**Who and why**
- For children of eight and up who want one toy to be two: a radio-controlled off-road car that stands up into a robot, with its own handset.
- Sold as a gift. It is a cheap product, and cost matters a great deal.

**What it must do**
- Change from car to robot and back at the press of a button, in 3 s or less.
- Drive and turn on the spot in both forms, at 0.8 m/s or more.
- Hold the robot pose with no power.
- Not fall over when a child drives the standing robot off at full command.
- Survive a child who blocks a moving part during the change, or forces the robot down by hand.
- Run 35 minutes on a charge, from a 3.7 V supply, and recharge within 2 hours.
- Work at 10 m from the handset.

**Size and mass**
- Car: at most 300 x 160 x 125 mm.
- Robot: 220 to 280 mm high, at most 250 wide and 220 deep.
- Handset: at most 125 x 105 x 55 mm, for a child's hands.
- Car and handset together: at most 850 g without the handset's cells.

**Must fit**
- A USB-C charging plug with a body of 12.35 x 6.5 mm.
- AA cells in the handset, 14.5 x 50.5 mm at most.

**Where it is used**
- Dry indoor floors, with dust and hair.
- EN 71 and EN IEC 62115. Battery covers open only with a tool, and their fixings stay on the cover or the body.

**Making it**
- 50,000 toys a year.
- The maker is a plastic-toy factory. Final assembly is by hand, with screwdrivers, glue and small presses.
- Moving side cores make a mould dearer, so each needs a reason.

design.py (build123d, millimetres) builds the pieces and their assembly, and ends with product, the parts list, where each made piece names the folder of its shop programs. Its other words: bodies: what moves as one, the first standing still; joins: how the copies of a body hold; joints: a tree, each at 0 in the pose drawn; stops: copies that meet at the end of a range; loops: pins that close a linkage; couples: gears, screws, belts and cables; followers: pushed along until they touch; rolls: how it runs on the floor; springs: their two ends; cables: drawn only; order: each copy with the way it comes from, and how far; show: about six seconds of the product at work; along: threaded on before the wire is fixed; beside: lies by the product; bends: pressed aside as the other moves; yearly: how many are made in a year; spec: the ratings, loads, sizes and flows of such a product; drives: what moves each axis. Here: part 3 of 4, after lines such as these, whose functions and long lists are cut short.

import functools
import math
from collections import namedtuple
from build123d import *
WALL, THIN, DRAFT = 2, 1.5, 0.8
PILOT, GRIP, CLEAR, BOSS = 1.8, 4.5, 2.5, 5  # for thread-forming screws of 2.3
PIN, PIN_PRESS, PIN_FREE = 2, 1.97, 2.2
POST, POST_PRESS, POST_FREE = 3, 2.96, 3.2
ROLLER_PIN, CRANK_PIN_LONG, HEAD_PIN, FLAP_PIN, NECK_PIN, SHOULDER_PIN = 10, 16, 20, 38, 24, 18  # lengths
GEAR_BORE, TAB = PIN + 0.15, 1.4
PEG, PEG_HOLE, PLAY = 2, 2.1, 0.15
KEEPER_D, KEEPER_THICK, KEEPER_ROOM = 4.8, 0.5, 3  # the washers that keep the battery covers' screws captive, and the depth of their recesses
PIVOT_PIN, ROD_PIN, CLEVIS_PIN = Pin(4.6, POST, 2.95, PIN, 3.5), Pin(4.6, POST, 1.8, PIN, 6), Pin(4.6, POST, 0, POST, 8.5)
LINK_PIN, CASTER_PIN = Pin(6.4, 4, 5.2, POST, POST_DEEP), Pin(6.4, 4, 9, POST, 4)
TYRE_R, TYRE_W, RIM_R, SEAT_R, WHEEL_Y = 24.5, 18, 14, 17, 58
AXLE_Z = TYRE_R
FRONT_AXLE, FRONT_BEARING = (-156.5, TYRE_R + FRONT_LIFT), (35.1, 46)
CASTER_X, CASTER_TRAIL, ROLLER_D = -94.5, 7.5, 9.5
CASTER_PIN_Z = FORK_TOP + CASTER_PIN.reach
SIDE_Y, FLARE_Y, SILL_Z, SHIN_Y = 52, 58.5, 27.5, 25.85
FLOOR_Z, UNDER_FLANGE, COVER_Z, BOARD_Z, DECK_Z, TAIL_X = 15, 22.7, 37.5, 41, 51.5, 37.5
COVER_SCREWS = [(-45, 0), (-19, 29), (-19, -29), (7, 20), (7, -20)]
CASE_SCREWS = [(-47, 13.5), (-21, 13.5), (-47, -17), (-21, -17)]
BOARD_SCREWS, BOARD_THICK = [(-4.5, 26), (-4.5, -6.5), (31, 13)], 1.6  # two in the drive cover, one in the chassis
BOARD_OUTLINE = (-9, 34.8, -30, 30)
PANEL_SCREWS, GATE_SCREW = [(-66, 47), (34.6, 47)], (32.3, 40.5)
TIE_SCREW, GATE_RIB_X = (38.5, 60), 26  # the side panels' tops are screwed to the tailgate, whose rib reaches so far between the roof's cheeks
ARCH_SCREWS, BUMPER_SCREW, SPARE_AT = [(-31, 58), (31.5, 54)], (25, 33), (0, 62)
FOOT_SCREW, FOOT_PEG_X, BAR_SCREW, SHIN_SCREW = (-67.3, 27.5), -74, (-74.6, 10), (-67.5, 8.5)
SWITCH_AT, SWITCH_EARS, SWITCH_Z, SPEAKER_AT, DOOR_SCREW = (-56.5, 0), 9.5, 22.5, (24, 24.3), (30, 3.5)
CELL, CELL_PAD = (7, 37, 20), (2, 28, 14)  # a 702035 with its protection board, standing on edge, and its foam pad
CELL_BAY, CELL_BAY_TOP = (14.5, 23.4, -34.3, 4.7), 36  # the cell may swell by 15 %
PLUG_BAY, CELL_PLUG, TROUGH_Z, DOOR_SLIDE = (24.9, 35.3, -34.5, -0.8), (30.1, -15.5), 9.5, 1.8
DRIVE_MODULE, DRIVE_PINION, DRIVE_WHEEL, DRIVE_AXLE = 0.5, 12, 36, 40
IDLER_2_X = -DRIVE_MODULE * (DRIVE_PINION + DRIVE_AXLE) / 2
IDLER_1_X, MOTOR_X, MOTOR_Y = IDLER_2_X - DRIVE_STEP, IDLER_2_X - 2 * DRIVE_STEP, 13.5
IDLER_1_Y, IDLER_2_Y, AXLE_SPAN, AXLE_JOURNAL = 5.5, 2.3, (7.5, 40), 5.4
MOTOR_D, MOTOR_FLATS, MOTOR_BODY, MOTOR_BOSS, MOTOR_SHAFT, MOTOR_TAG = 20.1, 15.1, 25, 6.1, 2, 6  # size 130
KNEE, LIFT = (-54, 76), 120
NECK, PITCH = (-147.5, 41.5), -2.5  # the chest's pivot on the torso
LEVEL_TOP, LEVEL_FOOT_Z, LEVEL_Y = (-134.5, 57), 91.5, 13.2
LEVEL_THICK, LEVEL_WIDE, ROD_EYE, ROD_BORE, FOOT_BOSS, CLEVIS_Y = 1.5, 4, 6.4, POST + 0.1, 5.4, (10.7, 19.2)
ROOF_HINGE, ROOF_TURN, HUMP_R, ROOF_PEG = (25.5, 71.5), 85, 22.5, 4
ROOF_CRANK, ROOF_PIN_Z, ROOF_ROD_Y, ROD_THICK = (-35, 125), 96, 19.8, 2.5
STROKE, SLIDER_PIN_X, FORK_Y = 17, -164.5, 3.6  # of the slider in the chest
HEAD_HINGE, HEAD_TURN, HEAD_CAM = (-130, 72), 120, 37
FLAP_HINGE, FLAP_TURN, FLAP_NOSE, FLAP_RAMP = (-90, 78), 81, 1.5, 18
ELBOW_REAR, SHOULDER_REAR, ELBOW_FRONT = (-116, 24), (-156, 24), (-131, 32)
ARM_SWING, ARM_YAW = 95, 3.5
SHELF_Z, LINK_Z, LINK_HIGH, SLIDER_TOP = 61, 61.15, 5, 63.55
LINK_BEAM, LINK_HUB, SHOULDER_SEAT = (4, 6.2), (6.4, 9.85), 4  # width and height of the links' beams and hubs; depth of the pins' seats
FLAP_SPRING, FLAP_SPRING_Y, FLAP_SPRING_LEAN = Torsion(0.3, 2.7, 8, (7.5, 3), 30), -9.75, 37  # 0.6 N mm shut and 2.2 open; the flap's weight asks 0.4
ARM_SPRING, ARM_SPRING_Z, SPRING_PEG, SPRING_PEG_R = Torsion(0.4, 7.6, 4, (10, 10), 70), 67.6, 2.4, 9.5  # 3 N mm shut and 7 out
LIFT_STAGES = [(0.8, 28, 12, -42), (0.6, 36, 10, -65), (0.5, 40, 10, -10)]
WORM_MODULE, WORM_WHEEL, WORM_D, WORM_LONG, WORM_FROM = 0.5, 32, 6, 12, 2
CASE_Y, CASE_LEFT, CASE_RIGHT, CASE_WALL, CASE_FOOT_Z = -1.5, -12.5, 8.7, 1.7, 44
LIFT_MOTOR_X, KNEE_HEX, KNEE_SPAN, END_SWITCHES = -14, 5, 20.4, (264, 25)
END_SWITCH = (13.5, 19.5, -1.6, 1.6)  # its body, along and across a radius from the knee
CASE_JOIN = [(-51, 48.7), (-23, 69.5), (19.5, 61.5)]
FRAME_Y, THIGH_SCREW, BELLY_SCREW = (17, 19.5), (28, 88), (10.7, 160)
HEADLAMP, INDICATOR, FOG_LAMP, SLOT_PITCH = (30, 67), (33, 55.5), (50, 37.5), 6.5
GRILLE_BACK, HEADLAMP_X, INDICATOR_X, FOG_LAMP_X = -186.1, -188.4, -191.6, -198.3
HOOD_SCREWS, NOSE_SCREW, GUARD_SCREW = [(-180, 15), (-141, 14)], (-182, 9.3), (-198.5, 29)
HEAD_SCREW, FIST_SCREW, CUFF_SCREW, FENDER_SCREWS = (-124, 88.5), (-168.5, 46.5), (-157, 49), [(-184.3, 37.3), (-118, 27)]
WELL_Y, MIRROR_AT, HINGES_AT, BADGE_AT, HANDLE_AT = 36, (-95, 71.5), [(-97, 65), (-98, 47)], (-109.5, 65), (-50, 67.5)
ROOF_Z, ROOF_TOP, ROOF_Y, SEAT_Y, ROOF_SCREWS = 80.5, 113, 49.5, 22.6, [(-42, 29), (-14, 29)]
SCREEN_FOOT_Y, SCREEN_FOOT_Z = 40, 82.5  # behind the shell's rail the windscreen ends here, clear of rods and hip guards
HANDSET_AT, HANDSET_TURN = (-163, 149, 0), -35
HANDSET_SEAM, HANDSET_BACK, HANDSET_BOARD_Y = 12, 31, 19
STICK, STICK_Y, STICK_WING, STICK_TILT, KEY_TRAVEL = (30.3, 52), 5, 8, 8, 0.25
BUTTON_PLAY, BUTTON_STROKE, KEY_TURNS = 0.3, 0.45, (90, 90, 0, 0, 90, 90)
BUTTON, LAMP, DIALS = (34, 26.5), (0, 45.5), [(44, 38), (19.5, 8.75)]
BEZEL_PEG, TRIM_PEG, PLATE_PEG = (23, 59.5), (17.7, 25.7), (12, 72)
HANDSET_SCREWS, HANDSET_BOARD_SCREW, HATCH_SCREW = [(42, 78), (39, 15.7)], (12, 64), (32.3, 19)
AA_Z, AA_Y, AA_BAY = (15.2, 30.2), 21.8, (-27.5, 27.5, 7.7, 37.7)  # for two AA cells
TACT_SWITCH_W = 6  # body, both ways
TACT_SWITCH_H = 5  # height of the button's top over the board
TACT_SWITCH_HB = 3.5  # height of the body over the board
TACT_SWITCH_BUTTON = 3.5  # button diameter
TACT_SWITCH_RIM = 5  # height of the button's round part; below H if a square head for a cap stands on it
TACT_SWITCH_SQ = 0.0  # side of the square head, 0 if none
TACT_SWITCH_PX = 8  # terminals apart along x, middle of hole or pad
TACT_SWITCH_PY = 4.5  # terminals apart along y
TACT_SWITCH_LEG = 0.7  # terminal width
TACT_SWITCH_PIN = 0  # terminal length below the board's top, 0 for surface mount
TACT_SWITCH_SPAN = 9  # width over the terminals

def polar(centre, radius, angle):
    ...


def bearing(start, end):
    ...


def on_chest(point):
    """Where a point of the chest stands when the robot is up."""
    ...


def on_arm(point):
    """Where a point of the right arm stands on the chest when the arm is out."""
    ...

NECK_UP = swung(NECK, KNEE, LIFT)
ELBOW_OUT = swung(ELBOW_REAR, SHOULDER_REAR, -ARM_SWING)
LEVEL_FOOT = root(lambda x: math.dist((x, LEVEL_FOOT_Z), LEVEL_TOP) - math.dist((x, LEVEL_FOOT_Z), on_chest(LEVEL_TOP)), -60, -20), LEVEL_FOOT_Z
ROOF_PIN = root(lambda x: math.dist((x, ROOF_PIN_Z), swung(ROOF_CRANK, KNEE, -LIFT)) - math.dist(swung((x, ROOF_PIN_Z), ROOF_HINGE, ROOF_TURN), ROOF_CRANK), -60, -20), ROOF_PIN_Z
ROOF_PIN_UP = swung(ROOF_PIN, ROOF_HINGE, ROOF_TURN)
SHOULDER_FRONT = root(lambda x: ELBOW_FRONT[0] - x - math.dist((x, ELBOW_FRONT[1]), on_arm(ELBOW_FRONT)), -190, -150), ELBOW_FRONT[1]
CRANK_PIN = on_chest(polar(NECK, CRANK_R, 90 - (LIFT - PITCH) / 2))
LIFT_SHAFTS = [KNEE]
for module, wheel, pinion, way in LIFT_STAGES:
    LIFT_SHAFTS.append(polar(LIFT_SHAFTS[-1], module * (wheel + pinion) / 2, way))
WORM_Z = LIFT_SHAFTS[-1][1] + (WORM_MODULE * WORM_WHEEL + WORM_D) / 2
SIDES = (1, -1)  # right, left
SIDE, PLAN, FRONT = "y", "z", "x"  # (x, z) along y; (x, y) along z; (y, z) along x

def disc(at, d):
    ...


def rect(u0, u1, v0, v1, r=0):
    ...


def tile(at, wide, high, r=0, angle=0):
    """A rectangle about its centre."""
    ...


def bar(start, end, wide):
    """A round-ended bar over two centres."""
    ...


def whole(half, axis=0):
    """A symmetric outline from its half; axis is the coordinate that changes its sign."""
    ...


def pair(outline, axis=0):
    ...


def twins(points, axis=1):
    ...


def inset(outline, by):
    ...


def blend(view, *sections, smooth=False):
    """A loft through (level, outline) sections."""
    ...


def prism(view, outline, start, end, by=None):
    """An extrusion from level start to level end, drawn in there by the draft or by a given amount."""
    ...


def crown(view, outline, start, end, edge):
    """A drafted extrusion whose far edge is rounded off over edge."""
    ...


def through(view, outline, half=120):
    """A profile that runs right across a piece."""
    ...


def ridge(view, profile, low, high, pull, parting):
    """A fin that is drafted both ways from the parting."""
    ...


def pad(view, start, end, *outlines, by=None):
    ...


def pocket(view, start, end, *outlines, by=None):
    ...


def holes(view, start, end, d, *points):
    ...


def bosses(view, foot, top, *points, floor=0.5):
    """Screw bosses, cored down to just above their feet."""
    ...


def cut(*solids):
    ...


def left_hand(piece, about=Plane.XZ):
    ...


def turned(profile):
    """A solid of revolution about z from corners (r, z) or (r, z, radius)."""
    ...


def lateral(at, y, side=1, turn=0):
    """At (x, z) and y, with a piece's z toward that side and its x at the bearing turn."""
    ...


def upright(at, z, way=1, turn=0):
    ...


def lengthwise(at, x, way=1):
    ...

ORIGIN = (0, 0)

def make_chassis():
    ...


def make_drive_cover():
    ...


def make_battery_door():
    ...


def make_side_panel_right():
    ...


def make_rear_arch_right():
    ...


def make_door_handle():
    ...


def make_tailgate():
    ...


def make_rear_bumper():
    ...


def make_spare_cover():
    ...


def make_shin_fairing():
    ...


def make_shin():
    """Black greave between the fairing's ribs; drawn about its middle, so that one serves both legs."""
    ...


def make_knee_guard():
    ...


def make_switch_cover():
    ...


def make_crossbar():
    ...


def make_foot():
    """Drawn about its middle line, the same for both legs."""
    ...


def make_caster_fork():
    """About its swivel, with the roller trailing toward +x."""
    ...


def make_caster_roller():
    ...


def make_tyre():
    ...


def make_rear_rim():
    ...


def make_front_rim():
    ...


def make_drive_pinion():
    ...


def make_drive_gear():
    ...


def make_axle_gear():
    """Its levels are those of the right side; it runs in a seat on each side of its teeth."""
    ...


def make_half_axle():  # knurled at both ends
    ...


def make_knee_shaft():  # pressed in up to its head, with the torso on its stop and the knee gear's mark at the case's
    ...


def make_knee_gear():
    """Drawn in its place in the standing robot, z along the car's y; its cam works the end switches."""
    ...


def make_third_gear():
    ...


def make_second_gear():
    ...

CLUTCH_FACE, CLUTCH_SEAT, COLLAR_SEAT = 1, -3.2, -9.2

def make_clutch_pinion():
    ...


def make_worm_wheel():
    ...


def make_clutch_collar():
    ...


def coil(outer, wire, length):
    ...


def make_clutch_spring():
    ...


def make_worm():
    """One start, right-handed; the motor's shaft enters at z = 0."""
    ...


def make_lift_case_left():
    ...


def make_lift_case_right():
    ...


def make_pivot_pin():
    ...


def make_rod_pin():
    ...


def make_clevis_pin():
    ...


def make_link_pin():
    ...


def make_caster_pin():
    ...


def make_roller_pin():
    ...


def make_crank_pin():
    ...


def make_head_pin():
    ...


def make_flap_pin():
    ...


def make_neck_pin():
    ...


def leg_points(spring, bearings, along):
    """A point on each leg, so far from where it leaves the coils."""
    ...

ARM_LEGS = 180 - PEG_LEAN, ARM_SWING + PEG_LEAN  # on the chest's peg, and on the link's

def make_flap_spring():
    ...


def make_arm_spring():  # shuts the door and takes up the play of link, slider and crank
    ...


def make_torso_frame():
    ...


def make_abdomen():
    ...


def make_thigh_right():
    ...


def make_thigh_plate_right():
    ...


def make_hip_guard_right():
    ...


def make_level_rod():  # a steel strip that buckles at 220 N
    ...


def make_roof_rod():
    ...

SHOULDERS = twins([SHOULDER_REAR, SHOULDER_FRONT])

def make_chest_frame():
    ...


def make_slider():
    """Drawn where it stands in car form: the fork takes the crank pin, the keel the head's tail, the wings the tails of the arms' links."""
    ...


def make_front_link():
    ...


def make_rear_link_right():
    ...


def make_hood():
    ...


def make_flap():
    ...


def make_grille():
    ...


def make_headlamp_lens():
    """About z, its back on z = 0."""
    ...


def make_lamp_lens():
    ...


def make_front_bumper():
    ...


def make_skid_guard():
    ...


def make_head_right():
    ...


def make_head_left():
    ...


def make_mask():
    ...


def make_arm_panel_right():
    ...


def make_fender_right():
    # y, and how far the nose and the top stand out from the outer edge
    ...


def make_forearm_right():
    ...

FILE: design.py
@functools.cache
def make_fist_right():
    outline = [(-179.5, 37.2, 2), (-179.5, 55.4, 2), (-163.9, 55.4, 3), (-163.9, 41.5, 3), (-172, 37.2)]
    with BuildPart() as fist:
        add(crown(SIDE, outline, WELL_Y, 24.5, 1.8))
        cut(crown(SIDE, inset(outline, THIN), WELL_Y, 26, 1))
        for k in range(4):  # fingers, each in two joints
            z = 38.1 + 4.1 * k
            add([crown(SIDE, rect(-179.1, -175.6, z, z + 3.7, 0.6), 26, 23, 0.7), crown(SIDE, rect(-175.1, -171.6, z + 0.3, z + 3.9, 0.6), 25.5, 22.7, 0.7)])
        add(crown(SIDE, bar((-172, 53.2), (-166.5, 51.6), 3.4), 25.5, 23.2, 0.7))  # thumb
        pad(SIDE, 25, 29, disc(FIST_SCREW, 7))
        pocket(SIDE, 22, 27.3, disc(FIST_SCREW, 4.8))
        holes(SIDE, 26, 30, CLEAR, FIST_SCREW)
    return fist.part


@functools.cache
def make_mirror_right():
    x, z = MIRROR_AT
    with BuildPart() as mirror_:
        add(crown(FRONT, rect(56.5, 72, 74, 85.5, 2), x + 1.4, x - 4, 1.5))
        pocket(FRONT, x + 1.4, x - 2, rect(58, 70.5, 75.5, 84, 1))
        pocket(FRONT, x - 4, x - 3.5, rect(58.7, 69.8, 76.2, 82, 1), by=0.3)
        pad(FRONT, x + 1.4, x - 2.4, [(53, z - 2), (60.5, z - 2.6, 1.5), (60.5, 75), (57.5, 75), (57.5, z + 1.2), (53, z + 1.9)], by=0.04)
        add(ridge(SIDE, disc(MIRROR_AT, 5.8), SIDE_Y - 0.01, 53.8, FRONT, x))
        pad(SIDE, SIDE_Y + 0.5, SIDE_Y - WALL, disc(MIRROR_AT, PEG), by=0)
    return mirror_.part


def make_door_hinge():
    with BuildPart() as hinge:
        pad(SIDE, 0, 1.1, [(-3.5, -2.3), (4.5, -1.7, 0.6), (4.5, 1.7, 0.6), (-3.5, 2.3)], by=0.2)
        add(crown(SIDE, rect(-4.6, -2.8, -2.6, 2.6), 0, 1.8, 0.5))
        pad(SIDE, 0, -1.8, disc(ORIGIN, PEG), by=0)
    return hinge.part


# ---------------------------------------------------------------- Roof, in car form
SIDE_WINDOWS = [[(-33, 82.8, 2), (-33, 105.5, 3), (29, 105.5, 2), (29, 82.8)], [(-48, 82.8, 2), (-83, 82.8, 2), (-81.8, 100, 3), (-77, 105.5, 3), (-48, 105.5, 2)]]
WINDSCREEN = rect(-41, 41, 84, 105, 3)


def roof_plan(by, nose=0, tail=36):
    return rect(-87.4 + by + nose, tail, by - ROOF_Y, ROOF_Y - by, 3)


def windows():
    """The window openings of the right side, the left side and the front, as the side cores form them."""
    return [[prism(SIDE, inset(window, -0.3), side * 70, side * 45) for window in SIDE_WINDOWS] for side in SIDES] + [[prism(FRONT, inset(WINDSCREEN, -0.3), -108, -82.5)]]


def make_roof_shell():
    with BuildPart() as roof:
        add(blend(PLAN, (ROOF_Z, roof_plan(0)), (108.5, roof_plan(1.4, 0.8, 35.4)), (111.7, roof_plan(2.6, 2, 35)), (ROOF_TOP, roof_plan(5.5, 3.5, 34))))
        cut(blend(PLAN, (ROOF_Z, roof_plan(THIN, 0, 50)), (108.5, roof_plan(1.4 + THIN, 0.8, 50)), (ROOF_TOP - THIN, roof_plan(4.6, 2, 50))))
        holes(SIDE, -55, 55, 2 * HUMP_R + 1, ROOF_HINGE)
        cut(*(opening for openings in windows() for opening in openings))
        pocket(PLAN, ROOF_TOP, ROOF_TOP - 0.4, rect(-41, -40, -43, 43), *(rect(-72, 28, y - 1, y + 1) for y in (-20, -7, 7, 20)), by=0)
        bosses(PLAN, ROOF_TOP - 1, 105 + TAB, *twins(ROOF_SCREWS), floor=0.1)
    return roof.part


def make_roof_frame():
    """The black glazing, which is also the roof's link: its cheeks turn on the pegs in the rear body."""
    x, z = ROOF_HINGE
    side = [(-84, ROOF_Z + 0.3), (3, ROOF_Z + 0.3), (3.5, 73), (x - 2.5, z - 4.4, 3), (x + 5, z - 3, 3), (35, 91), (32, 107), (-84, 107)]
    wall = lambda w, tail: blend(PLAN, (62, rect(-86 + w, tail, w - 46.8, 46.8 - w, 2)), (107 - w, rect(-83.1 + w, tail, w - 45.7, 45.7 - w, 2)))
    with BuildPart() as frame:
        add(wall(0, 45) - wall(WALL, 60))
        add(through(SIDE, [(-90, ROOF_Z + 0.3), *side[1:-1], (-90, 107)]), mode=Mode.INTERSECT)
        pocket(PLAN, 108, 100, rect(6, 50, -43.9, 43.9))
        pocket(PLAN, ROOF_Z, SCREEN_FOOT_Z, rect(-90, -80, -SCREEN_FOOT_Y, SCREEN_FOOT_Y))
        holes(SIDE, -50, 50, ROOF_PEG + 0.2, ROOF_HINGE)
        holes(PLAN, 104, 108, CLEAR, *twins(ROOF_SCREWS))
        holes(PLAN, 105 + TAB, 108, BOSS + 0.2, *twins(ROOF_SCREWS))
    return frame.part


@functools.cache
def make_seat_plate_right():
    outline = [(-50, 104.9), (-50, 72), (-43, 63), (-31, 63.5, 1), (-30, 80), (-19.5, 78), (-17.5, 63, 3), (-11, 54, 4), (-1.5, 54.5, 1), (-1, 62, 2), (14, 61.5, 2), (16.5, 78), (-8, 82.5), (-10.6, 104.9)]
    with BuildPart() as plate:
        pad(SIDE, SEAT_Y, SEAT_Y + WALL, outline, by=0)
        pad(SIDE, SEAT_Y + 1, SEAT_Y + 3, [(-48.5, 74), (-42.5, 65), (-35, 65), (-35, 71), (-38.5, 76), (-38.5, 83), (-48.5, 83)], rect(-33.5, -31.5, 65.5, 84),
            [(-16, 68), (-9, 64), (13, 63.5), (13.3, 66), (-8.5, 66.5), (-16, 70.5)], [(-17, 76), (-10, 71), (14, 70.5), (14.3, 73), (-9.5, 73.5), (-17, 78.5)])
        pad(SIDE, SEAT_Y + 1, SEAT_Y + 3.6, disc(ROOF_PIN, 6))
        holes(SIDE, 20, 28, PIN_PRESS, ROOF_PIN)
        pad(SIDE, SEAT_Y + 1, 32, *(rect(x - 3.2, x + 3.2, 102.95, 105.04) for x, _ in ROOF_SCREWS), by=0.09)
        holes(PLAN, 102, 106, CLEAR, *ROOF_SCREWS)
    return plate.part


# ---------------------------------------------------------------- Handset
HANDSET = whole([(37.5, 4.5, 3), (48.5, 13.5, 3), (54.7, 31.5, 2), (51.7, 44), (51.7, 53), (48, 60), (47.7, 69), (50.8, 74), (50, 80.5), (44, 87), (32.5, 90), (26, 85.5), (17.6, 83.5, 8), (10.3, 87.5)])
AERIAL_Z, KEY_AT, KEY_TILT = 87.3, (38, 88.3), 14.6
STICK_AXES = [(STICK, 90), ((-STICK[0], STICK[1]), 0)]  # centre, and the bearing of its trunnions
STICK_SWITCHES = [polar(at, side * STICK_WING, angle + 90) for at, angle in STICK_AXES for side in SIDES]
STICK_POSTS = [polar(at, side * 9.1, angle) for at, angle in STICK_AXES for side in SIDES]


def top_notches(inward):
    """Half seats in the seam, for the aerial and the shoulder keys."""
    pocket(SIDE, HANDSET_SEAM, HANDSET_SEAM + inward * 1.6, rect(-1.6, 1.6, 84, 90), *pair(tile(KEY_AT, 3.2, 7, 0, -KEY_TILT)), by=0)

def make_handset_front():
    corner = [(41.3, 69.3), (47, 69.3), (49.8, 74.2), (49, 80), (43.5, 86), (33.5, 88.6), (31, 87), (41.3, 78.5)]
    with BuildPart() as shell:
        add(blend(SIDE, (HANDSET_SEAM, HANDSET), (2.5, inset(HANDSET, 0.15)), (0, inset(HANDSET, 1.8))))
        pad(SIDE, 2, -1.3, *(inset(outline, 0.2) for outline in (*pair(corner), *pair([(43.3, 47), (50.7, 47), (50.7, 53), (47.2, 59.5), (43.3, 59.5)]))), by=0.6)
        pad(SIDE, 2, -1, *(outline for k in range(4) for outline in pair(rect(41.3, 47.2, 60.4 + 2.2 * k, 62 + 2.2 * k))), by=0.3)
        cut(blend(SIDE, (HANDSET_SEAM, inset(HANDSET, WALL)), (3.5, inset(HANDSET, WALL + 0.15)), (WALL, inset(HANDSET, 3.2))))
        # frame of the name plate, centre ribs, lower panel and the two square bumps
        pad(SIDE, 0.5, -1.2, whole([(15.5, 60.5), (31.5, 71.5), (31.5, 79), (27.5, 81.5)]), by=1)
        pocket(SIDE, -1.2, -0.3, whole([(13.5, 63.4), (26.5, 73.4), (26.5, 77.9)]), by=0)
        pad(SIDE, 0.5, -1, whole([(6.5, 48.8), (8.3, 50.5), (6.5, 52)]), whole([(6, 52.8), (5, 55.3)]), by=0.35)
        pad(SIDE, 0.5, -1.3, whole([(8, 11.5), (11.3, 17), (10.5, 35), (6.5, 42)]), by=1.1)
        pad(SIDE, 0.5, -1.2, *pair(tile((20, 38.4), 7, 6, 0.8, 40)), by=0.6)
        pocket(SIDE, -0.1, 0.4, *pair([(25, 35), (39.5, 27.3), (42, 24.5), (34.5, 12.5), (29.5, 12.5), (29.5, 13.5), (34, 13.5), (40.7, 24.4), (38.9, 26.5), (24.5, 34.1)]), by=0)
        holes(SIDE, -2, 3, 15.2, *twins([STICK], 0))
        holes(SIDE, -2, 3, 7.3, *twins([BUTTON], 0))
        pad(SIDE, WALL - 0.5, WALL + 2.8, disc(LAMP, 8))
        holes(SIDE, -2, 6, 5.3, LAMP)
        holes(SIDE, -2, 3, PEG_HOLE, *twins([*DIALS, BEZEL_PEG, TRIM_PEG, PLATE_PEG], 0))
        # trunnion seats and stops of the sticks
        pad(SIDE, WALL - 0.5, STICK_Y + 1.5, *(tile(polar(at, side * 9.3, angle), 2.6, 6.6, 0, angle) for at, angle in STICK_AXES for side in SIDES))
        stop = STICK_Y - (STICK_WING + 2.6) * math.sin(math.radians(STICK_TILT + 2))  # just beyond the switches' own ends
        pad(SIDE, WALL - 0.5, stop, *(tile(polar(at, side * (STICK_WING + 2.3), angle + 90), 3, 1.6, 0, angle) for at, angle in STICK_AXES for side in SIDES), by=0)
        for at, angle in STICK_AXES:
            cut(Pos(at[0], STICK_Y, at[1]) * Rot(0, 90 - angle, 0) * Solid.make_cylinder(1.6, 24, Plane.XY.offset(-12)))
            pocket(SIDE, STICK_Y + 2, STICK_Y, tile(at, 24, 3.3, 0, angle), by=0.05)
        bosses(SIDE, WALL - 0.5, HANDSET_SEAM, *twins(HANDSET_SCREWS, 0))
        top_notches(-1)
    return shell.part


def make_handset_back():
    x0 = AA_BAY[0]
    with BuildPart() as shell:
        add(crown(SIDE, HANDSET, HANDSET_SEAM, HANDSET_BACK, 2.2))
        cut(crown(SIDE, inset(HANDSET, WALL), HANDSET_SEAM, HANDSET_BACK - WALL, 1.2))
        pad(SIDE, HANDSET_SEAM + 6, HANDSET_BACK - 2.5, *pair(rect(DIALS[1][0] - 1.3, DIALS[1][0] + 1.3, 0, 6)), by=0.1)  # feet
        pad(SIDE, HANDSET_BACK - 0.5, 12.8, inset(rect(*AA_BAY), -1.7))
        pocket(SIDE, HANDSET_BACK, AA_Y - 7.3, inset(rect(*AA_BAY), -0.2), by=0.15)
        pocket(SIDE, 12, 15, *(rect(x0 - 0.1, x0 + 1.2, z - 1.5, z + 1.5) for z in AA_Z), by=0)  # for the contacts' tags
        pad(SIDE, HANDSET_BACK - 1, HANDSET_BACK - KEEPER_ROOM - THIN, *pair(disc(HATCH_SCREW, KEEPER_D + 3.4)))
        pad(SIDE, HANDSET_BACK - 1, 22, *pair(disc(HATCH_SCREW, BOSS)))
        pad(SIDE, HANDSET_BACK - 1, HANDSET_SEAM, *(disc(at, 7.6) for at in twins(HANDSET_SCREWS, 0)))
        pocket(SIDE, HANDSET_BACK, HANDSET_BACK - KEEPER_ROOM, *pair(disc(HATCH_SCREW, KEEPER_D + 0.5)))
        holes(SIDE, HANDSET_BACK, 21, PILOT, *twins([HATCH_SCREW], 0))
        pocket(SIDE, HANDSET_BACK, HANDSET_SEAM + WALL, *(disc(at, 5.2) for at in twins(HANDSET_SCREWS, 0)))
        holes(SIDE, 11, 15, CLEAR, *twins(HANDSET_SCREWS, 0))
        bosses(SIDE, HANDSET_BACK - 1.5, HANDSET_BOARD_Y + BOARD_THICK, *twins([HANDSET_BOARD_SCREW], 0))
        pad(SIDE, HANDSET_BACK - 1, STICK_Y + 1.6, *(disc(at, 3.6) for at in STICK_POSTS), by=0.22)
        pad(SIDE, HANDSET_BACK - 1, HANDSET_BOARD_Y + BOARD_THICK, *pair(tile((BUTTON[0], BUTTON[1]), 1.8, 3)), *pair(tile((36, 64), 3, 1.8)))
        top_notches(1)
    return shell.part


def make_handset_hatch():
    (_, x1, z0, z1), (x, z) = AA_BAY, HATCH_SCREW
    with BuildPart() as hatch:
        pad(SIDE, HANDSET_BACK, HANDSET_BACK + THIN, whole([(x1 + 1.5, z0 - 0.8, 1.5), (x1 + 1.5, z - 5), (x + 3.2, z - 3, 2), (x + 3.2, z + 3, 2), (x1 + 1.5, z + 5), (x1 + 1.5, z1 + 1.5, 1.5)]), by=0.2)
        pad(SIDE, HANDSET_BACK + 0.5, AA_Y + 7.3, rect(-25, 25, z0 + 0.05, z0 + 1.5), rect(-25, 25, z1 - 1.5, z1 - 0.05), *(rect(-20, 20, z - 0.7, z + 0.7) for z in AA_Z), by=0)
        holes(SIDE, 30, 34, CLEAR, *twins([HATCH_SCREW], 0))
    return hatch.part


def make_stick():
    """About its pivot, with the trunnions along x and the stem toward -y; inside each spring a finger presses a switch home at full tilt."""
    tilt, tip = math.radians(STICK_TILT), 0.8
    finger = (HANDSET_BOARD_Y - TACT_SWITCH_H + KEY_TRAVEL - STICK_Y - (STICK_WING + tip) * math.sin(tilt)) / math.cos(tilt)
    with BuildPart() as stick:
        add(turned([(0, -13), (2.4, -13), (2.6, -6.7), (5.3, -5, 6), (7.2, -0.8, 5), (7.25, 1.5), (5.7, 1.5), (5.5, -0.8, 4), (4.2, -3.8, 4), (0, -5)]).rotate(Axis.X, -90))
        pad(FRONT, 6, 10.7, disc(ORIGIN, 3), by=0)
        pad(FRONT, -6, -10.7, disc(ORIGIN, 3), by=0)
        pad(SIDE, 0, 1.5, *pair(rect(-2.6, 2.6, 6, STICK_WING + 2.6, 1), 1), by=0)
        pad(SIDE, 1, 2.6, *pair(disc((0, STICK_WING), 4.2), 1), by=0.1)
        pad(SIDE, 2, finger, *pair(disc((0, STICK_WING), 2 * tip + 0.8), 1), by=0.4)
        holes(SIDE, -14, -6, PILOT, ORIGIN)
    return stick.part


def make_thumb_pad():
    with BuildPart() as thumb_pad:
        add(turned([(CLEAR / 2, -13), (2.5, -13), (2.6, -11.5), (4, -11.5), (4.1, -13.2), (6.8, -14), (6.9, -12.5), (8.5, -12.5), (8.4, -16.6, 1), (6.5, -16.6), (2.6, -14.6), (CLEAR / 2, -14.6)]).rotate(Axis.X, -90))
    return thumb_pad.part


def dial(at, angle):
    """An ornament shaped like a knob, on a peg."""
    add(turned([(0, 0), (8.75, 0), (8.6, -2.4, 1), (6.8, -3.8), (5.6, -3.8), (5.2, -2.6), (0, -2.6)]).moved(lateral(at, 0)))
    add(crown(SIDE, tile(at, 10.9, 3.4, 0.5, angle), -2, -4, 0.6))
    pad(SIDE, 0, 1.9, disc(at, PEG), by=0)


@functools.cache
def make_stick_bezel_right():
    with BuildPart() as bezel:
        add(turned([(8.2, 0), (8.3, -1.5), (10, -3.2), (11.3, -3.2, 1), (12.7, -1.3), (12.75, 0)]).moved(lateral(STICK, 0)))
        pocket(SIDE, -3.4, -2.3, *(tile(polar(STICK, 11.7, a), 2, 1, 0, a) for a in range(15, 300, 60)), by=0)
        dial(DIALS[0], -45)
        pad(SIDE, 0, 1.9, disc(BEZEL_PEG, PEG), by=0)
    return bezel.part


@functools.cache
def make_grip_trim_right():
    ribs = [((15.4, 31.6), 7.4, 7), (TRIM_PEG, 10.2, 6.2), ((21, 19.8), 14, 6.4)]
    with BuildPart() as trim:
        add([crown(SIDE, tile(at, wide, high, 2.2), 0, -3, 1.4) for at, wide, high in ribs])
        pocket(SIDE, -3.1, -2.3, *(tile((at[0] + wide / 2 - 2.6, at[1]), 0.9, high - 1) for at, wide, high in ribs), by=0)
        dial(DIALS[1], 0)
        pad(SIDE, 0, 1.9, disc(TRIM_PEG, PEG), by=0)
    return trim.part


def make_name_plate():
    with BuildPart() as plate:
        pad(SIDE, -0.3, -1.6, whole([(13.4, 63.5), (26.4, 73.5), (26.4, 77.8)]), by=0.3)
        pad(SIDE, -0.3, 1.9, *pair(disc(PLATE_PEG, PEG)), by=0)
    return plate.part


def make_button():
    flange, end = WALL + BUTTON_PLAY, HANDSET_BOARD_Y - TACT_SWITCH_H
    with BuildPart() as button:
        add(turned([(0, -2.6), (2, -2.4, 4), (3.45, -1.3, 1), (3.5, flange), (4.5, flange), (4.5, flange + 1.2), (1.6, flange + 1.2), (1.4, end), (0, end)]).rotate(Axis.X, -90))
        pocket(SIDE, flange + 1.3, -1, *pair(rect(1.7, 2.6, -0.8, 0.8)), by=0.04)
        # two legs land on the switch's body and spare its dome
        pad(SIDE, flange + 1, HANDSET_BOARD_Y - TACT_SWITCH_HB - BUTTON_STROKE, rect(-0.85, 0.85, -2.85, 2.85))
        pocket(SIDE, HANDSET_BOARD_Y, end, rect(-2, 2, -1.9, 1.9), by=0)
    return button.part


def make_aerial():
    with BuildPart() as aerial:
        add(turned([(0, 6.3), (2.6, 6.3, 1.5), (2.75, 3.6), (4.3, 3.5, 1.2), (4.5, 0.2), (1.5, 0.2), (1.45, -2), (0.6, -2), (0.55, 4.3), (0, 4.3)]))
    return aerial.part


def make_shoulder_key():  # an ornament, like the dials
    with BuildPart() as key:
        add(crown(PLAN, tile(ORIGIN, 8.6, 6.5, 2.5), 0.25, 2.8, 1))
        pad(PLAN, 0.5, -1.8, tile(ORIGIN, 3.1, 3.1), by=0)
    return key.part


# Two of these centre each stick with 0.7 N; they stand on the switches' bodies, round the plungers.
STICK_SPRING = {"wire": 0.35, "outer": 5.2, "active_coils": 5, "free_length": 11.5, "fitted_length": HANDSET_BOARD_Y - TACT_SWITCH_HB - STICK_Y - 1.5}


def make_stick_spring():
    return coil(STICK_SPRING["outer"], STICK_SPRING["wire"], STICK_SPRING["fitted_length"])


HANDSET_BOARD = whole([(29.8, 39.8, 1), (29.8, 20.5, 1), (39, 20.5, 1), (45.5, 40), (45.5, 58), (38, 72.5), (20, 76)])


def make_handset_board():
    """Its x is the handset's x, its y the handset's z; the parts face the front."""
    with BuildPart() as board:
        pad(PLAN, 0, BOARD_THICK, HANDSET_BOARD, by=0)
        holes(PLAN, 0, 2, CLEAR, *twins([HANDSET_BOARD_SCREW], 0))
        holes(PLAN, 0, 2, 4, *STICK_POSTS)
    return board.part


def make_main_board():
    with BuildPart() as board:
        pad(PLAN, 0, BOARD_THICK, rect(*BOARD_OUTLINE, 2), by=0)
        holes(PLAN, 0, 2, CLEAR, *BOARD_SCREWS)
    return board.part


# ---------------------------------------------------------------- Bought parts
def make_motor():
    """Size 130: its front on z = 0, the flats toward y."""
    with BuildPart() as motor:
        add(prism(PLAN, disc(ORIGIN, MOTOR_D), 0, -MOTOR_BODY, 0) & prism(PLAN, tile(ORIGIN, 30, MOTOR_FLATS), 0, -MOTOR_BODY, 0))
        pad(PLAN, -MOTOR_BODY - 1.5, 1.6, disc(ORIGIN, MOTOR_BOSS), by=0)
        pad(PLAN, -MOTOR_BODY, -MOTOR_BODY - 3, *pair(tile((MOTOR_TAG, 0), 0.4, 2)), by=0)
        holes(PLAN, 2, -2.6, MOTOR_SHAFT + 0.04, ORIGIN)
    return motor.part


def make_motor_shaft():
    with BuildPart() as shaft:
        add(turned([(0, -2.5), (MOTOR_SHAFT / 2, -2.5), (MOTOR_SHAFT / 2, 8.8), (MOTOR_SHAFT / 2 - 0.2, 9), (0, 9)]))
    return shaft.part


def screw(length, head=4.4):
    with BuildPart() as body:
        add(turned([(0, -length), (0.25, -length), (1.15, 1.84 - length), (1.15, 0), (head / 2, 0), (head / 2, 0.6), (2.2, 0.65), (2.19, 1.1), (1.45, 1.9), (0, 1.9)]))
        pocket(PLAN, 1.9, 0.8, tile(ORIGIN, 2.4, 0.5), tile(ORIGIN, 0.5, 2.4), by=0)
    return body.part


def dowel(d, length):
    """A pin with chamfered ends, as ISO 2338, from z = 0 to its length."""
    with BuildPart() as pin:
        add(turned([(0, 0), (0.4 * d, 0), (d / 2, 0.1 * d), (d / 2, length - 0.1 * d), (0.4 * d, length), (0, length)]))
    return pin.part


def make_led(d):
    with BuildPart() as led:
        high = 1.72 * d
        add(turned([(0, 0), (d / 2 + 0.4, 0), (d / 2 + 0.4, 1), (d / 2, 1), (d / 2, high, 0.48 * d), (0, high)]))
        pad(PLAN, 0, -4, *pair(tile((1.25, 0), 0.5, 0.5)), by=0)
    return led.part


def make_pilot_lamp():
    """A 5 mm LED on a spacer, which stands on the board at z = 0."""
    high = HANDSET_BOARD_Y - WALL - 4
    with BuildPart() as lamp:
        add(turned([(0, 0), (2.5, 0), (2.5, high), (2.9, high), (2.9, high + 1), (2.5, high + 1), (2.5, high + 8.6, 2.4), (0, high + 8.6)]))
    return lamp.part


def make_cell():
    with BuildPart() as cell:
        pad(PLAN, 0, CELL[2], tile(ORIGIN, *CELL[:2], 1), by=0)
    return cell.part


def make_cell_pad():
    with BuildPart() as foam:
        pad(FRONT, 0, CELL_PAD[0], tile(ORIGIN, *CELL_PAD[1:]), by=0)
    return foam.part


def make_cell_plug():  # plug and socket, mated
    with BuildPart() as plug:
        pad(PLAN, 0, 3.9, rect(-3.2, 3.2, -5, 12), by=0)
        pad(PLAN, 0.6, 3.3, rect(-2.6, 2.6, -12, -5), by=0)
    return plug.part


def make_keeper():  # the screw forms its thread in it, and it rides along that between cover and recess
    with BuildPart() as washer:
        pad(PLAN, 0, KEEPER_THICK, disc(ORIGIN, KEEPER_D), by=0)
        holes(PLAN, 0, 1, PILOT, ORIGIN)
    return washer.part


def make_aa_cell():
    with BuildPart() as cell:
        add(turned([(0, 0), (6.75, 0), (7.15, 0.5), (7.15, 48.6), (6.75, 49.1), (2.55, 49.1), (2.55, 50.3), (0, 50.3)]))
    return cell.part


def cell_contact(springs, pips, tag):
    """A nickelled plate on x = 0 with conical springs or pips toward +x, at heights z."""
    places = springs + pips
    with BuildPart() as contact:
        pad(FRONT, 0, 0.4, rect(-5.5, 5.5, min(places) - 5, max(places) + 5), *([rect(-10.5, -5, -1, 1)] if tag else []), by=0)
        for z in springs:
            pad(FRONT, 0.4, 3.5, disc((0, z), 8), by=2)
            pocket(FRONT, 0.4, 3.1, disc((0, z), 7), by=1.9)
        for z in pips:
            pad(FRONT, 0.4, 1.3, disc((0, z), 4.5), by=0.6)
    return contact.part


def make_speaker():
    with BuildPart() as speaker:
        add(turned([(0, -0.8), (8, -0.3), (8, 0), (10, 0), (10, -1.6), (8, -2.6), (5, -2.6), (5, -4), (0, -4)]))
    return speaker.part


def make_power_switch():
    """Its ears lie on z = 0, the lever points down."""
    with BuildPart() as switch:
        pad(PLAN, 0, 0.5, tile(ORIGIN, 6, 23.5, 1), by=0)
        pad(PLAN, -3, 3, tile(ORIGIN, 6, 12.6), by=0)
        pad(PLAN, 3, 6, *(tile((0, y), 1.6, 0.4) for y in (-4, 0, 4)), by=0)
        pocket(PLAN, -3, -1, tile(ORIGIN, 3.2, 7), by=0)
        pocket(PLAN, -2.4, -1, tile(ORIGIN, 4.6, 7), by=0)
        holes(PLAN, -1, 1, CLEAR, *twins([(0, SWITCH_EARS)]))
    return switch.part


def make_power_lever():
    with BuildPart() as lever:
        pad(PLAN, -1.05, -9, tile((0, 2), 3, 3), by=0)
        pad(PLAN, -1.05, -2.35, tile((0, 2), 4.4, 3), by=0)
    return lever.part


def make_leaf_switch():
    with BuildPart() as switch:
        pad(PLAN, -4.6, -0.9, rect(*END_SWITCH), by=0)
        pocket(PLAN, -3.4, -1.6, rect(END_SWITCH[0], 16.5, -0.7, 0.7), by=0)
        pocket(PLAN, -3.3, -1.7, rect(16, 18.5, -0.075, 0.075), by=0)
    return switch.part


def make_leaf_blade():
    with BuildPart() as blade:
        pad(PLAN, -3.3, -1.7, rect(7.5, 18.5, -0.075, 0.075), by=0)
    return blade.part


def make_tact_switch_body():
    side, pin = TACT_SWITCH_W / 2, TACT_SWITCH_PX / 2
    leg = [(side - 0.3, 1), (side - 0.3, 1.3), (side + 0.7, 1.3), (side + 0.7, 0.3), (TACT_SWITCH_SPAN / 2, 0.3), (TACT_SWITCH_SPAN / 2, 0), (side + 0.4, 0), (side + 0.4, 1)]
    if TACT_SWITCH_PIN:  # kinked, so that it holds in the board until it is soldered
        leg = [(side - 0.3, 1), (side - 0.3, 1.3), (pin + 0.15, 1.3), (pin + 0.15, 0), (TACT_SWITCH_SPAN / 2, -1), (pin + 0.15, -2), (pin + 0.1, -TACT_SWITCH_PIN),
               (pin - 0.1, -TACT_SWITCH_PIN), (pin - 0.15, -2), (TACT_SWITCH_SPAN / 2 - 0.3, -1), (pin - 0.15, 0), (pin - 0.15, 1)]
    with BuildPart() as body:
        with Locations((0, 0, (TACT_SWITCH_HB - 0.4) / 2)):
            Box(TACT_SWITCH_W, TACT_SWITCH_W, TACT_SWITCH_HB - 0.4)
        with Locations((0, 0, TACT_SWITCH_HB - 0.2)):
            Box(TACT_SWITCH_W - 0.3, TACT_SWITCH_W - 0.3, 0.4)  # the steel cover
        with Locations(*[(s * 0.38 * TACT_SWITCH_W, t * 0.38 * TACT_SWITCH_W, TACT_SWITCH_HB + 0.1) for s in (-1, 1) for t in (-1, 1)]):
            Cylinder(0.07 * TACT_SWITCH_W, 0.2)  # the pegs that rivet it on
        with Locations((0, 0, TACT_SWITCH_HB)):
            Cylinder(TACT_SWITCH_BUTTON / 2 + 0.1, 2.6, mode=Mode.SUBTRACT)
        for y in (-TACT_SWITCH_PY / 2, TACT_SWITCH_PY / 2):
            with BuildSketch(Plane.XZ.offset(y)):
                with BuildLine():
                    Polyline(*leg, close=True)
                make_face()
                mirror(about=Plane.YZ)
            extrude(amount=TACT_SWITCH_LEG / 2, both=True)
    return body.part


def make_tact_switch_button():
    with BuildPart() as button:
        with Locations((0, 0, TACT_SWITCH_HB - 0.8)):
            Cylinder(TACT_SWITCH_BUTTON / 2, TACT_SWITCH_RIM - TACT_SWITCH_HB + 0.8, align=(Align.CENTER, Align.CENTER, Align.MIN))
        chamfer(button.faces().sort_by(Axis.Z)[-1].edges(), 0.15)
        if TACT_SWITCH_SQ:
            with Locations((0, 0, (TACT_SWITCH_RIM + TACT_SWITCH_H) / 2)):
                Box(TACT_SWITCH_SQ, TACT_SWITCH_SQ, TACT_SWITCH_H - TACT_SWITCH_RIM)  # a cap presses onto it
    return button.part


# ---------------------------------------------------------------- Left-hand pieces
def make_side_panel_left():
    return left_hand(make_side_panel_right())


def make_rear_arch_left():
    return left_hand(make_rear_arch_right())


def make_thigh_left():
    return left_hand(make_thigh_right())


def make_thigh_plate_left():
    return left_hand(make_thigh_plate_right())


def make_hip_guard_left():
    return left_hand(make_hip_guard_right())


def make_rear_link_left():
    return left_hand(make_rear_link_right())


def make_arm_panel_left():
    return left_hand(make_arm_panel_right())


def make_fender_left():
    return left_hand(make_fender_right())


def make_forearm_left():
    return left_hand(make_forearm_right())


def make_fist_left():
    return left_hand(make_fist_right())


def make_mirror_left():
    return left_hand(make_mirror_right())


def make_seat_plate_left():
    return left_hand(make_seat_plate_right())


def make_stick_bezel_left():
    return left_hand(make_stick_bezel_right(), Plane.YZ)


def make_grip_trim_left():
    return left_hand(make_grip_trim_right(), Plane.YZ)


# ---------------------------------------------------------------- Places
def hinged(at, angle):
    return Pos(at[0], 0, at[1]) * Rot(0, angle, 0) * Pos(-at[0], 0, -at[1])


def handed(point, side):
    return point[0], side * point[1]


def meshed(centre, count, other, other_count, other_turn):
    """The bearing of a tooth of the gear at centre that puts it in mesh with the other gear."""
    line = bearing(other, centre)
    return line + 180 + ((line - other_turn) * other_count - 180) / count


CHEST = Pos(NECK_UP[0] - NECK[0], 0, NECK_UP[1] - NECK[1]) * hinged(NECK, PITCH)
FLAP, ROOF = CHEST * hinged(FLAP_HINGE, FLAP_TURN), hinged(ROOF_HINGE, ROOF_TURN)
ARM = {side: CHEST * upright(handed(ELBOW_OUT, side), 0, 1, -side * ARM_YAW) * Pos(-ELBOW_REAR[0], -side * ELBOW_REAR[1]) for side in SIDES}
HAND = upright(HANDSET_AT[:2], 0, 1, HANDSET_TURN)
STICKS = [HAND * Pos(at[0], STICK_Y, at[1]) * Rot(0, -angle, 0) for at, angle in STICK_AXES]
KEYS = [*STICK_SWITCHES, *twins([BUTTON], 0)]
LIFT_MOTOR = lengthwise((CASE_Y, WORM_Z), LIFT_MOTOR_X, -1)
FLAP_SPRING_AT = CHEST * lateral(FLAP_HINGE, FLAP_SPRING_Y, -1)
ARM_SPRING_AT = {side: CHEST * upright(handed(SHOULDER_REAR, side), ARM_SPRING_Z + 0.25 + (side < 0) * leg_points(ARM_SPRING, ARM_LEGS, (0, 0))[1][2], side) for side in SIDES}  # the left one lies upside down
CELL_AT = Pos(CELL_BAY[0] + 0.3 + CELL[0] / 2, sum(CELL_BAY[2:]) / 2, FLOOR_Z)
WHEEL_MOTOR = {side: lateral((MOTOR_X, AXLE_Z), side * MOTOR_Y, -side) for side in SIDES}
LIFT_TURNS = [0]
for k, (module, wheel, pinion, way) in enumerate(LIFT_STAGES):
    LIFT_TURNS.append(meshed(LIFT_SHAFTS[k + 1], pinion, LIFT_SHAFTS[k], wheel, LIFT_TURNS[k]))
WORM_TURN = (180 + (90 - LIFT_TURNS[3]) * WORM_WHEEL - 360 * (LIFT_MOTOR_X - WORM_FROM - LIFT_SHAFTS[3][0]) / (math.pi * WORM_MODULE)) % 360
DRIVE_TURNS = [0]
for x, other, count in ((IDLER_2_X, 0, DRIVE_AXLE), (IDLER_1_X, IDLER_2_X, DRIVE_WHEEL), (MOTOR_X, IDLER_1_X, DRIVE_WHEEL)):
    DRIVE_TURNS.append(meshed((x, 0), DRIVE_PINION, (other, 0), count, DRIVE_TURNS[-1]))

if __name__ == "__main__":
    short_screw, middle_screw, long_screw, pivot_pin, link_pin = screw(6), screw(7), screw(8), make_pivot_pin(), make_link_pin()
    lid_screw, keeper = screw(10), make_keeper()
    tyre, rear_rim, front_rim, motor, motor_shaft, drive_gear = make_tyre(), make_rear_rim(), make_front_rim(), make_motor(), make_motor_shaft(), make_drive_gear()
    assembly = Compound(children=[
        Location() * make_chassis(),  # Chassis-1
        Location() * make_drive_cover(),  # Drive cover-1
        Location() * make_battery_door(),  # Battery door-1
        Location() * make_side_panel_right(),  # Right side panel-1
        Location() * make_side_panel_left(),  # Left side panel-1
        Location() * make_rear_arch_right(),  # Right rear arch-1
        Location() * make_rear_arch_left(),  # Left rear arch-1
        *[Pos(HANDLE_AT[0], side * SIDE_Y, HANDLE_AT[1]) * Rot(90 - 90 * side, 0, 0) * make_door_handle() for side in SIDES],  # Door handle
        Location() * make_tailgate(),  # Tailgate-1
        Location() * make_rear_bumper(),  # Rear bumper-1
        Location() * make_spare_cover(),  # Spare cover-1
        Location() * make_shin_fairing(),  # Shin fairing-1
        *[Pos(0, side * SHIN_Y, 0) * make_shin() for side in SIDES],  # Shin
        *[Pos(0, side * SHIN_Y, 0) * make_knee_guard() for side in SIDES],  # Knee guard
        Location() * make_switch_cover(),  # Switch cover-1
        Location() * make_crossbar(),  # Crossbar-1
        *[Pos(0, side * FOOT_SCREW[1], 0) * make_foot() for side in SIDES],  # Foot
        Pos(CASTER_X, 0, 0) * make_caster_fork(),  # Caster fork-1
        upright((CASTER_X, 0), CASTER_PIN_Z) * make_caster_pin(),  # Caster pin-1
        lateral((CASTER_X + CASTER_TRAIL, ROLLER_D / 2), 0) * make_caster_roller(),  # Caster roller-1
        lateral((CASTER_X + CASTER_TRAIL, ROLLER_D / 2), -ROLLER_PIN / 2) * make_roller_pin(),  # Roller pin-1
        *[lateral((0, AXLE_Z), side * WHEEL_Y, side) * rear_rim for side in SIDES],  # Rear rim
        *[ARM[side] * lateral(FRONT_AXLE, side * WHEEL_Y, side) * front_rim for side in SIDES],  # Front rim
        *[place * lateral(at, side * WHEEL_Y, side) * tyre for place, at, side in [*((Location(), (0, AXLE_Z), s) for s in SIDES), *((ARM[s], FRONT_AXLE, s) for s in SIDES)]],  # Tyre
        *[lateral((0, AXLE_Z), side * AXLE_SPAN[0], side) * make_half_axle() for side in SIDES],  # Half axle
        *[lateral((0, AXLE_Z), 0, side) * make_axle_gear() for side in SIDES],  # Axle gear
        *[lateral((x, AXLE_Z), side * y, side, turn) * drive_gear for x, y, turn in ((IDLER_1_X, IDLER_1_Y, DRIVE_TURNS[2]), (IDLER_2_X, IDLER_2_Y, DRIVE_TURNS[1])) for side in SIDES],  # Drive gear
        *[lateral((x, AXLE_Z), -13) * dowel(PIN, 26) for x in (IDLER_1_X, IDLER_2_X)],  # Drive pin
        *[lateral((MOTOR_X, AXLE_Z), side * (MOTOR_Y - WORM_FROM), -side, DRIVE_TURNS[3]) * make_drive_pinion() for side in SIDES],  # Drive pinion
        *[place * motor for place in (*WHEEL_MOTOR.values(), LIFT_MOTOR)],  # Motor
        *[place * motor_shaft for place in (*WHEEL_MOTOR.values(), LIFT_MOTOR)],  # Motor shaft
        Location() * make_lift_case_left(),  # Left lift case-1
        Location() * make_lift_case_right(),  # Right lift case-1
        LIFT_MOTOR * upright(ORIGIN, WORM_FROM, 1, WORM_TURN) * make_worm(),  # Worm-1
        lateral(LIFT_SHAFTS[3], 0, 1, LIFT_TURNS[3]) * make_worm_wheel(),  # Worm wheel-1
        lateral(LIFT_SHAFTS[3], 0, 1, LIFT_TURNS[3]) * make_clutch_pinion(),  # Clutch pinion-1
        lateral(LIFT_SHAFTS[3], COLLAR_SEAT) * make_clutch_spring(),  # Clutch spring-1
        lateral(LIFT_SHAFTS[3], 0) * make_clutch_collar(),  # Clutch collar-1
        lateral(LIFT_SHAFTS[2], 0, 1, LIFT_TURNS[2]) * make_second_gear(),  # Second gear-1
        lateral(LIFT_SHAFTS[1], 0, 1, LIFT_TURNS[1]) * make_third_gear(),  # Third gear-1
        lateral(KNEE, 0) * make_knee_gear(),  # Knee gear-1
        lateral(KNEE, 0) * make_knee_shaft(),  # Knee shaft-1
        *[lateral(at, (CASE_LEFT + CASE_RIGHT) / 2 - 11) * dowel(PIN, 22) for at in LIFT_SHAFTS[1:]],  # Gear pin
        *[lateral(KNEE, 0, 1, angle) * make_leaf_switch() for angle in END_SWITCHES],  # End switch
        *[lateral(KNEE, 0, 1, angle) * make_leaf_blade() for angle in END_SWITCHES],  # End switch blade
        Pos(0, 0, BOARD_Z) * make_main_board(),  # Main board-1
        CELL_AT * make_cell(),  # Lithium cell-1
        CELL_AT * Pos(CELL[0] / 2, 2.5, CELL[2] / 2) * make_cell_pad(),  # Cell pad-1
        upright(CELL_PLUG, TROUGH_Z) * make_cell_plug(),  # Cell plug-1
        upright(SPEAKER_AT, FLOOR_Z + 2.4, -1) * make_speaker(),  # Speaker-1
        upright(SWITCH_AT, SWITCH_Z) * make_power_switch(),  # Power switch-1
        upright(SWITCH_AT, SWITCH_Z) * make_power_lever(),  # Power switch lever-1
        *[upright(at, COVER_Z) * long_screw for at in COVER_SCREWS],  # Cover screw
        *[upright(at, CASE_FOOT_Z + 2) * long_screw for at in CASE_SCREWS],  # Mounting screw
        *[lateral(at, CASE_Y + 2) * long_screw for at in CASE_JOIN],  # Gearbox screw
        *[upright(at, BOARD_Z + BOARD_THICK) * middle_screw for at in BOARD_SCREWS],  # Board screw
        *[upright(at, UNDER_FLANGE, -1) * long_screw for at in twins([*PANEL_SCREWS, GATE_SCREW])],  # Panel screw
        *[upright(at, UNDER_FLANGE, -1) * middle_screw for at in twins([BAR_SCREW, SHIN_SCREW])],  # Fairing screw
        *[upright(at, AXLE_Z) * long_screw for at in twins([FOOT_SCREW])],  # Foot screw
        *[lateral(at, side * (45.5 - TAB), -side) * short_screw for side in SIDES for at in ARCH_SCREWS],  # Arch screw
        *[place * middle_screw for place in (*(lengthwise(at, TAIL_X + THIN) for at in twins([BUMPER_SCREW], 0)), lengthwise(SPARE_AT, TAIL_X - WALL, -1), *(lengthwise(at, TAIL_X) for at in twins([TIE_SCREW], 0)))],  # Tail screw
        *[upright(at, SWITCH_Z + 0.5) * short_screw for at in twins([(SWITCH_AT[0], SWITCH_EARS)])],  # Switch screw
        upright(DOOR_SCREW, FLOOR_Z - THIN, -1) * lid_screw,  # Door screw-1
        upright(DOOR_SCREW, FLOOR_Z + KEEPER_ROOM, -1) * keeper,  # Screw keeper-1
        Location() * make_torso_frame(),  # Torso frame-1
        Location() * make_abdomen(),  # Abdomen-1
        Location() * make_thigh_right(),  # Right thigh-1
        Location() * make_thigh_left(),  # Left thigh-1
        Location() * make_thigh_plate_right(),  # Right thigh plate-1
        Location() * make_thigh_plate_left(),  # Left thigh plate-1
        Location() * make_hip_guard_right(),  # Right hip guard-1
        Location() * make_hip_guard_left(),  # Left hip guard-1

        *[lengthwise(at, -43) * long_screw for at in twins([THIGH_SCREW], 0)],  # Thigh screw
        *[lengthwise(at, -48) * long_screw for at in twins([BELLY_SCREW], 0)],  # Abdomen screw
        lateral(CRANK_PIN, -CRANK_PIN_LONG / 2) * make_crank_pin(),  # Crank pin-1
        *[lateral(LEVEL_FOOT, side * LEVEL_Y, side, bearing(LEVEL_FOOT, on_chest(LEVEL_TOP))) * make_level_rod() for side in SIDES],  # Level rod
        *[lateral(ROOF_CRANK, side * ROOF_ROD_Y, side, bearing(ROOF_CRANK, ROOF_PIN_UP)) * make_roof_rod() for side in SIDES],  # Roof rod
        *[lateral(LEVEL_FOOT, side * (LEVEL_Y - PLAY + ROD_PIN.reach), side) * make_rod_pin() for side in SIDES],  # Rod pin
        *[CHEST * lateral(LEVEL_TOP, side * CLEVIS_Y[1], side) * make_clevis_pin() for side in SIDES],  # Clevis pin
        *[lateral(at, side * y, side * out) * pivot_pin for at, y, out in ((ROOF_CRANK, FRAME_Y[1] + PIVOT_PIN.reach, 1), (ROOF_PIN_UP, SEAT_Y - PIVOT_PIN.reach, -1)) for side in SIDES],  # Pivot pin
        CHEST * upright((SLIDER_PIN_X, 0), SHELF_Z + PIVOT_PIN.reach) * pivot_pin,  # Pivot pin-5
        CHEST * make_chest_frame(),  # Chest frame-1
        CHEST * lateral(NECK, -NECK_PIN / 2) * make_neck_pin(),  # Neck pin-1
        CHEST * Pos(STROKE, 0, 0) * make_slider(),  # Slider-1
        CHEST * upright(SHOULDER_REAR, LINK_Z, 1, ARM_SWING) * make_rear_link_right(),  # Right rear link-1
        CHEST * upright(handed(SHOULDER_REAR, -1), LINK_Z, 1, -ARM_SWING) * make_rear_link_left(),  # Left rear link-1
        *[CHEST * upright(handed(SHOULDER_FRONT, side), LINK_Z, 1, side * bearing(SHOULDER_FRONT, on_arm(ELBOW_FRONT))) * make_front_link() for side in SIDES],  # Front link
        *[CHEST * upright(at, SHELF_Z - SHOULDER_SEAT) * dowel(POST, SHOULDER_PIN) for at in SHOULDERS],  # Shoulder pin
        *[place * make_arm_spring() for place in ARM_SPRING_AT.values()],  # Arm spring
        *[ARM[side] * upright(handed(at, side), SHELF_Z + LINK_PIN.reach) * link_pin for at in (ELBOW_REAR, ELBOW_FRONT) for side in SIDES],  # Link pin
        CHEST * make_hood(),  # Hood-1
        FLAP * make_flap(),  # Flap-1
        CHEST * lateral(FLAP_HINGE, -FLAP_PIN / 2) * make_flap_pin(),  # Flap pin-1
        FLAP_SPRING_AT * make_flap_spring(),  # Flap spring-1
        CHEST * make_grille(),  # Grille-1
        *[CHEST * lengthwise(at, HEADLAMP_X, -1) * make_headlamp_lens() for at in twins([HEADLAMP], 0)],  # Headlamp lens
        *[CHEST * lengthwise(at, HEADLAMP_X + 2.5, -1) * make_led(3) for at in twins([HEADLAMP], 0)],  # Headlamp
        *[place * make_lamp_lens() for place in [*(CHEST * lengthwise(at, INDICATOR_X, -1) for at in twins([INDICATOR], 0)), *(ARM[side] * lengthwise((side * FOG_LAMP[0], FOG_LAMP[1]), FOG_LAMP_X, -1) for side in SIDES)]],  # Lamp lens
        CHEST * make_front_bumper(),  # Front bumper-1
        CHEST * make_skid_guard(),  # Skid guard-1
        *[CHEST * upright(at, SHELF_Z - WALL, -1) * long_screw for at in twins(HOOD_SCREWS)],  # Hood screw
        *[CHEST * upright(at, 39.9, -1) * long_screw for at in twins([NOSE_SCREW])],  # Bumper screw
        *[CHEST * upright(at, 34.6, -1) * short_screw for at in twins([GUARD_SCREW])],  # Guard screw
        CHEST * make_head_right(),  # Right head half-1
        CHEST * make_head_left(),  # Left head half-1
        CHEST * make_mask(),  # Mask-1
        CHEST * lateral(HEAD_SCREW, 2) * long_screw,  # Head screw-1
        CHEST * lateral(HEAD_HINGE, -HEAD_PIN / 2) * make_head_pin(),  # Head pin-1
        ARM[1] * make_arm_panel_right(),  # Right arm panel-1
        ARM[-1] * make_arm_panel_left(),  # Left arm panel-1
        ARM[1] * make_fender_right(),  # Right fender-1
        ARM[-1] * make_fender_left(),  # Left fender-1
        ARM[1] * make_forearm_right(),  # Right forearm-1
        ARM[-1] * make_forearm_left(),  # Left forearm-1
        ARM[1] * make_fist_right(),  # Right fist-1
        ARM[-1] * make_fist_left(),  # Left fist-1
        ARM[1] * make_mirror_right(),  # Right mirror-1
        ARM[-1] * make_mirror_left(),  # Left mirror-1
        *[ARM[side] * Pos(x, side * SIDE_Y, z) * Rot(90 - 90 * side, 0, 0) * make_door_hinge() for side in SIDES for x, z in HINGES_AT],  # Door hinge
        *[ARM[side] * lateral(at, side * y, side * out) * long_screw for side in SIDES for at, y, out in ((FENDER_SCREWS[0], WELL_Y, -1), (FENDER_SCREWS[1], 47.2, -1), (CUFF_SCREW, WELL_Y + TAB, 1), (FIST_SCREW, 27.3, -1))],  # Arm screw
        *[ARM[side] * lateral(FRONT_AXLE, side * (FRONT_BEARING[0] - PLAY), -side) * screw(8, 7) for side in SIDES],  # Wheel screw
        ROOF * make_roof_shell(),  # Roof shell-1
        ROOF * make_roof_frame(),  # Roof frame-1
        ROOF * make_seat_plate_right(),  # Right seat plate-1
        ROOF * make_seat_plate_left(),  # Left seat plate-1
        *[ROOF * upright(at, 103, -1) * long_screw for at in twins(ROOF_SCREWS)],  # Roof screw
        HAND * make_handset_front(),  # Handset front-1
        HAND * make_handset_back(),  # Handset back-1
        HAND * make_handset_hatch(),  # Handset hatch-1
        HAND * lateral(ORIGIN, HANDSET_BOARD_Y + BOARD_THICK, -1) * make_handset_board(),  # Handset board-1
        *[place * make_stick() for place in STICKS],  # Stick
        *[place * make_thumb_pad() for place in STICKS],  # Thumb pad
        *[place * lateral(ORIGIN, -14.6, -1) * middle_screw for place in STICKS],  # Stick screw
        HAND * make_stick_bezel_right(),  # Right stick bezel-1
        HAND * make_stick_bezel_left(),  # Left stick bezel-1
        HAND * make_grip_trim_right(),  # Right grip trim-1
        HAND * make_grip_trim_left(),  # Left grip trim-1
        HAND * make_name_plate(),  # Name plate-1
        *[HAND * Pos(x, 0, z) * make_button() for x, z in twins([BUTTON], 0)],  # Button
        HAND * Pos(0, HANDSET_SEAM, AERIAL_Z) * make_aerial(),  # Aerial-1
        *[HAND * Pos(side * KEY_AT[0], HANDSET_SEAM, KEY_AT[1]) * Rot(0, side * KEY_TILT, 0) * make_shoulder_key() for side in SIDES],  # Shoulder key
        *[HAND * lateral(at, STICK_Y + 1.5) * make_stick_spring() for at in STICK_SWITCHES],  # Stick spring
        *[HAND * lateral(at, HANDSET_BOARD_Y, -1, turn) * make_tact_switch_body() for at, turn in zip(KEYS, KEY_TURNS)],  # Key switch
        *[HAND * lateral(at, HANDSET_BOARD_Y, -1) * make_tact_switch_button() for at in KEYS],  # Key plunger
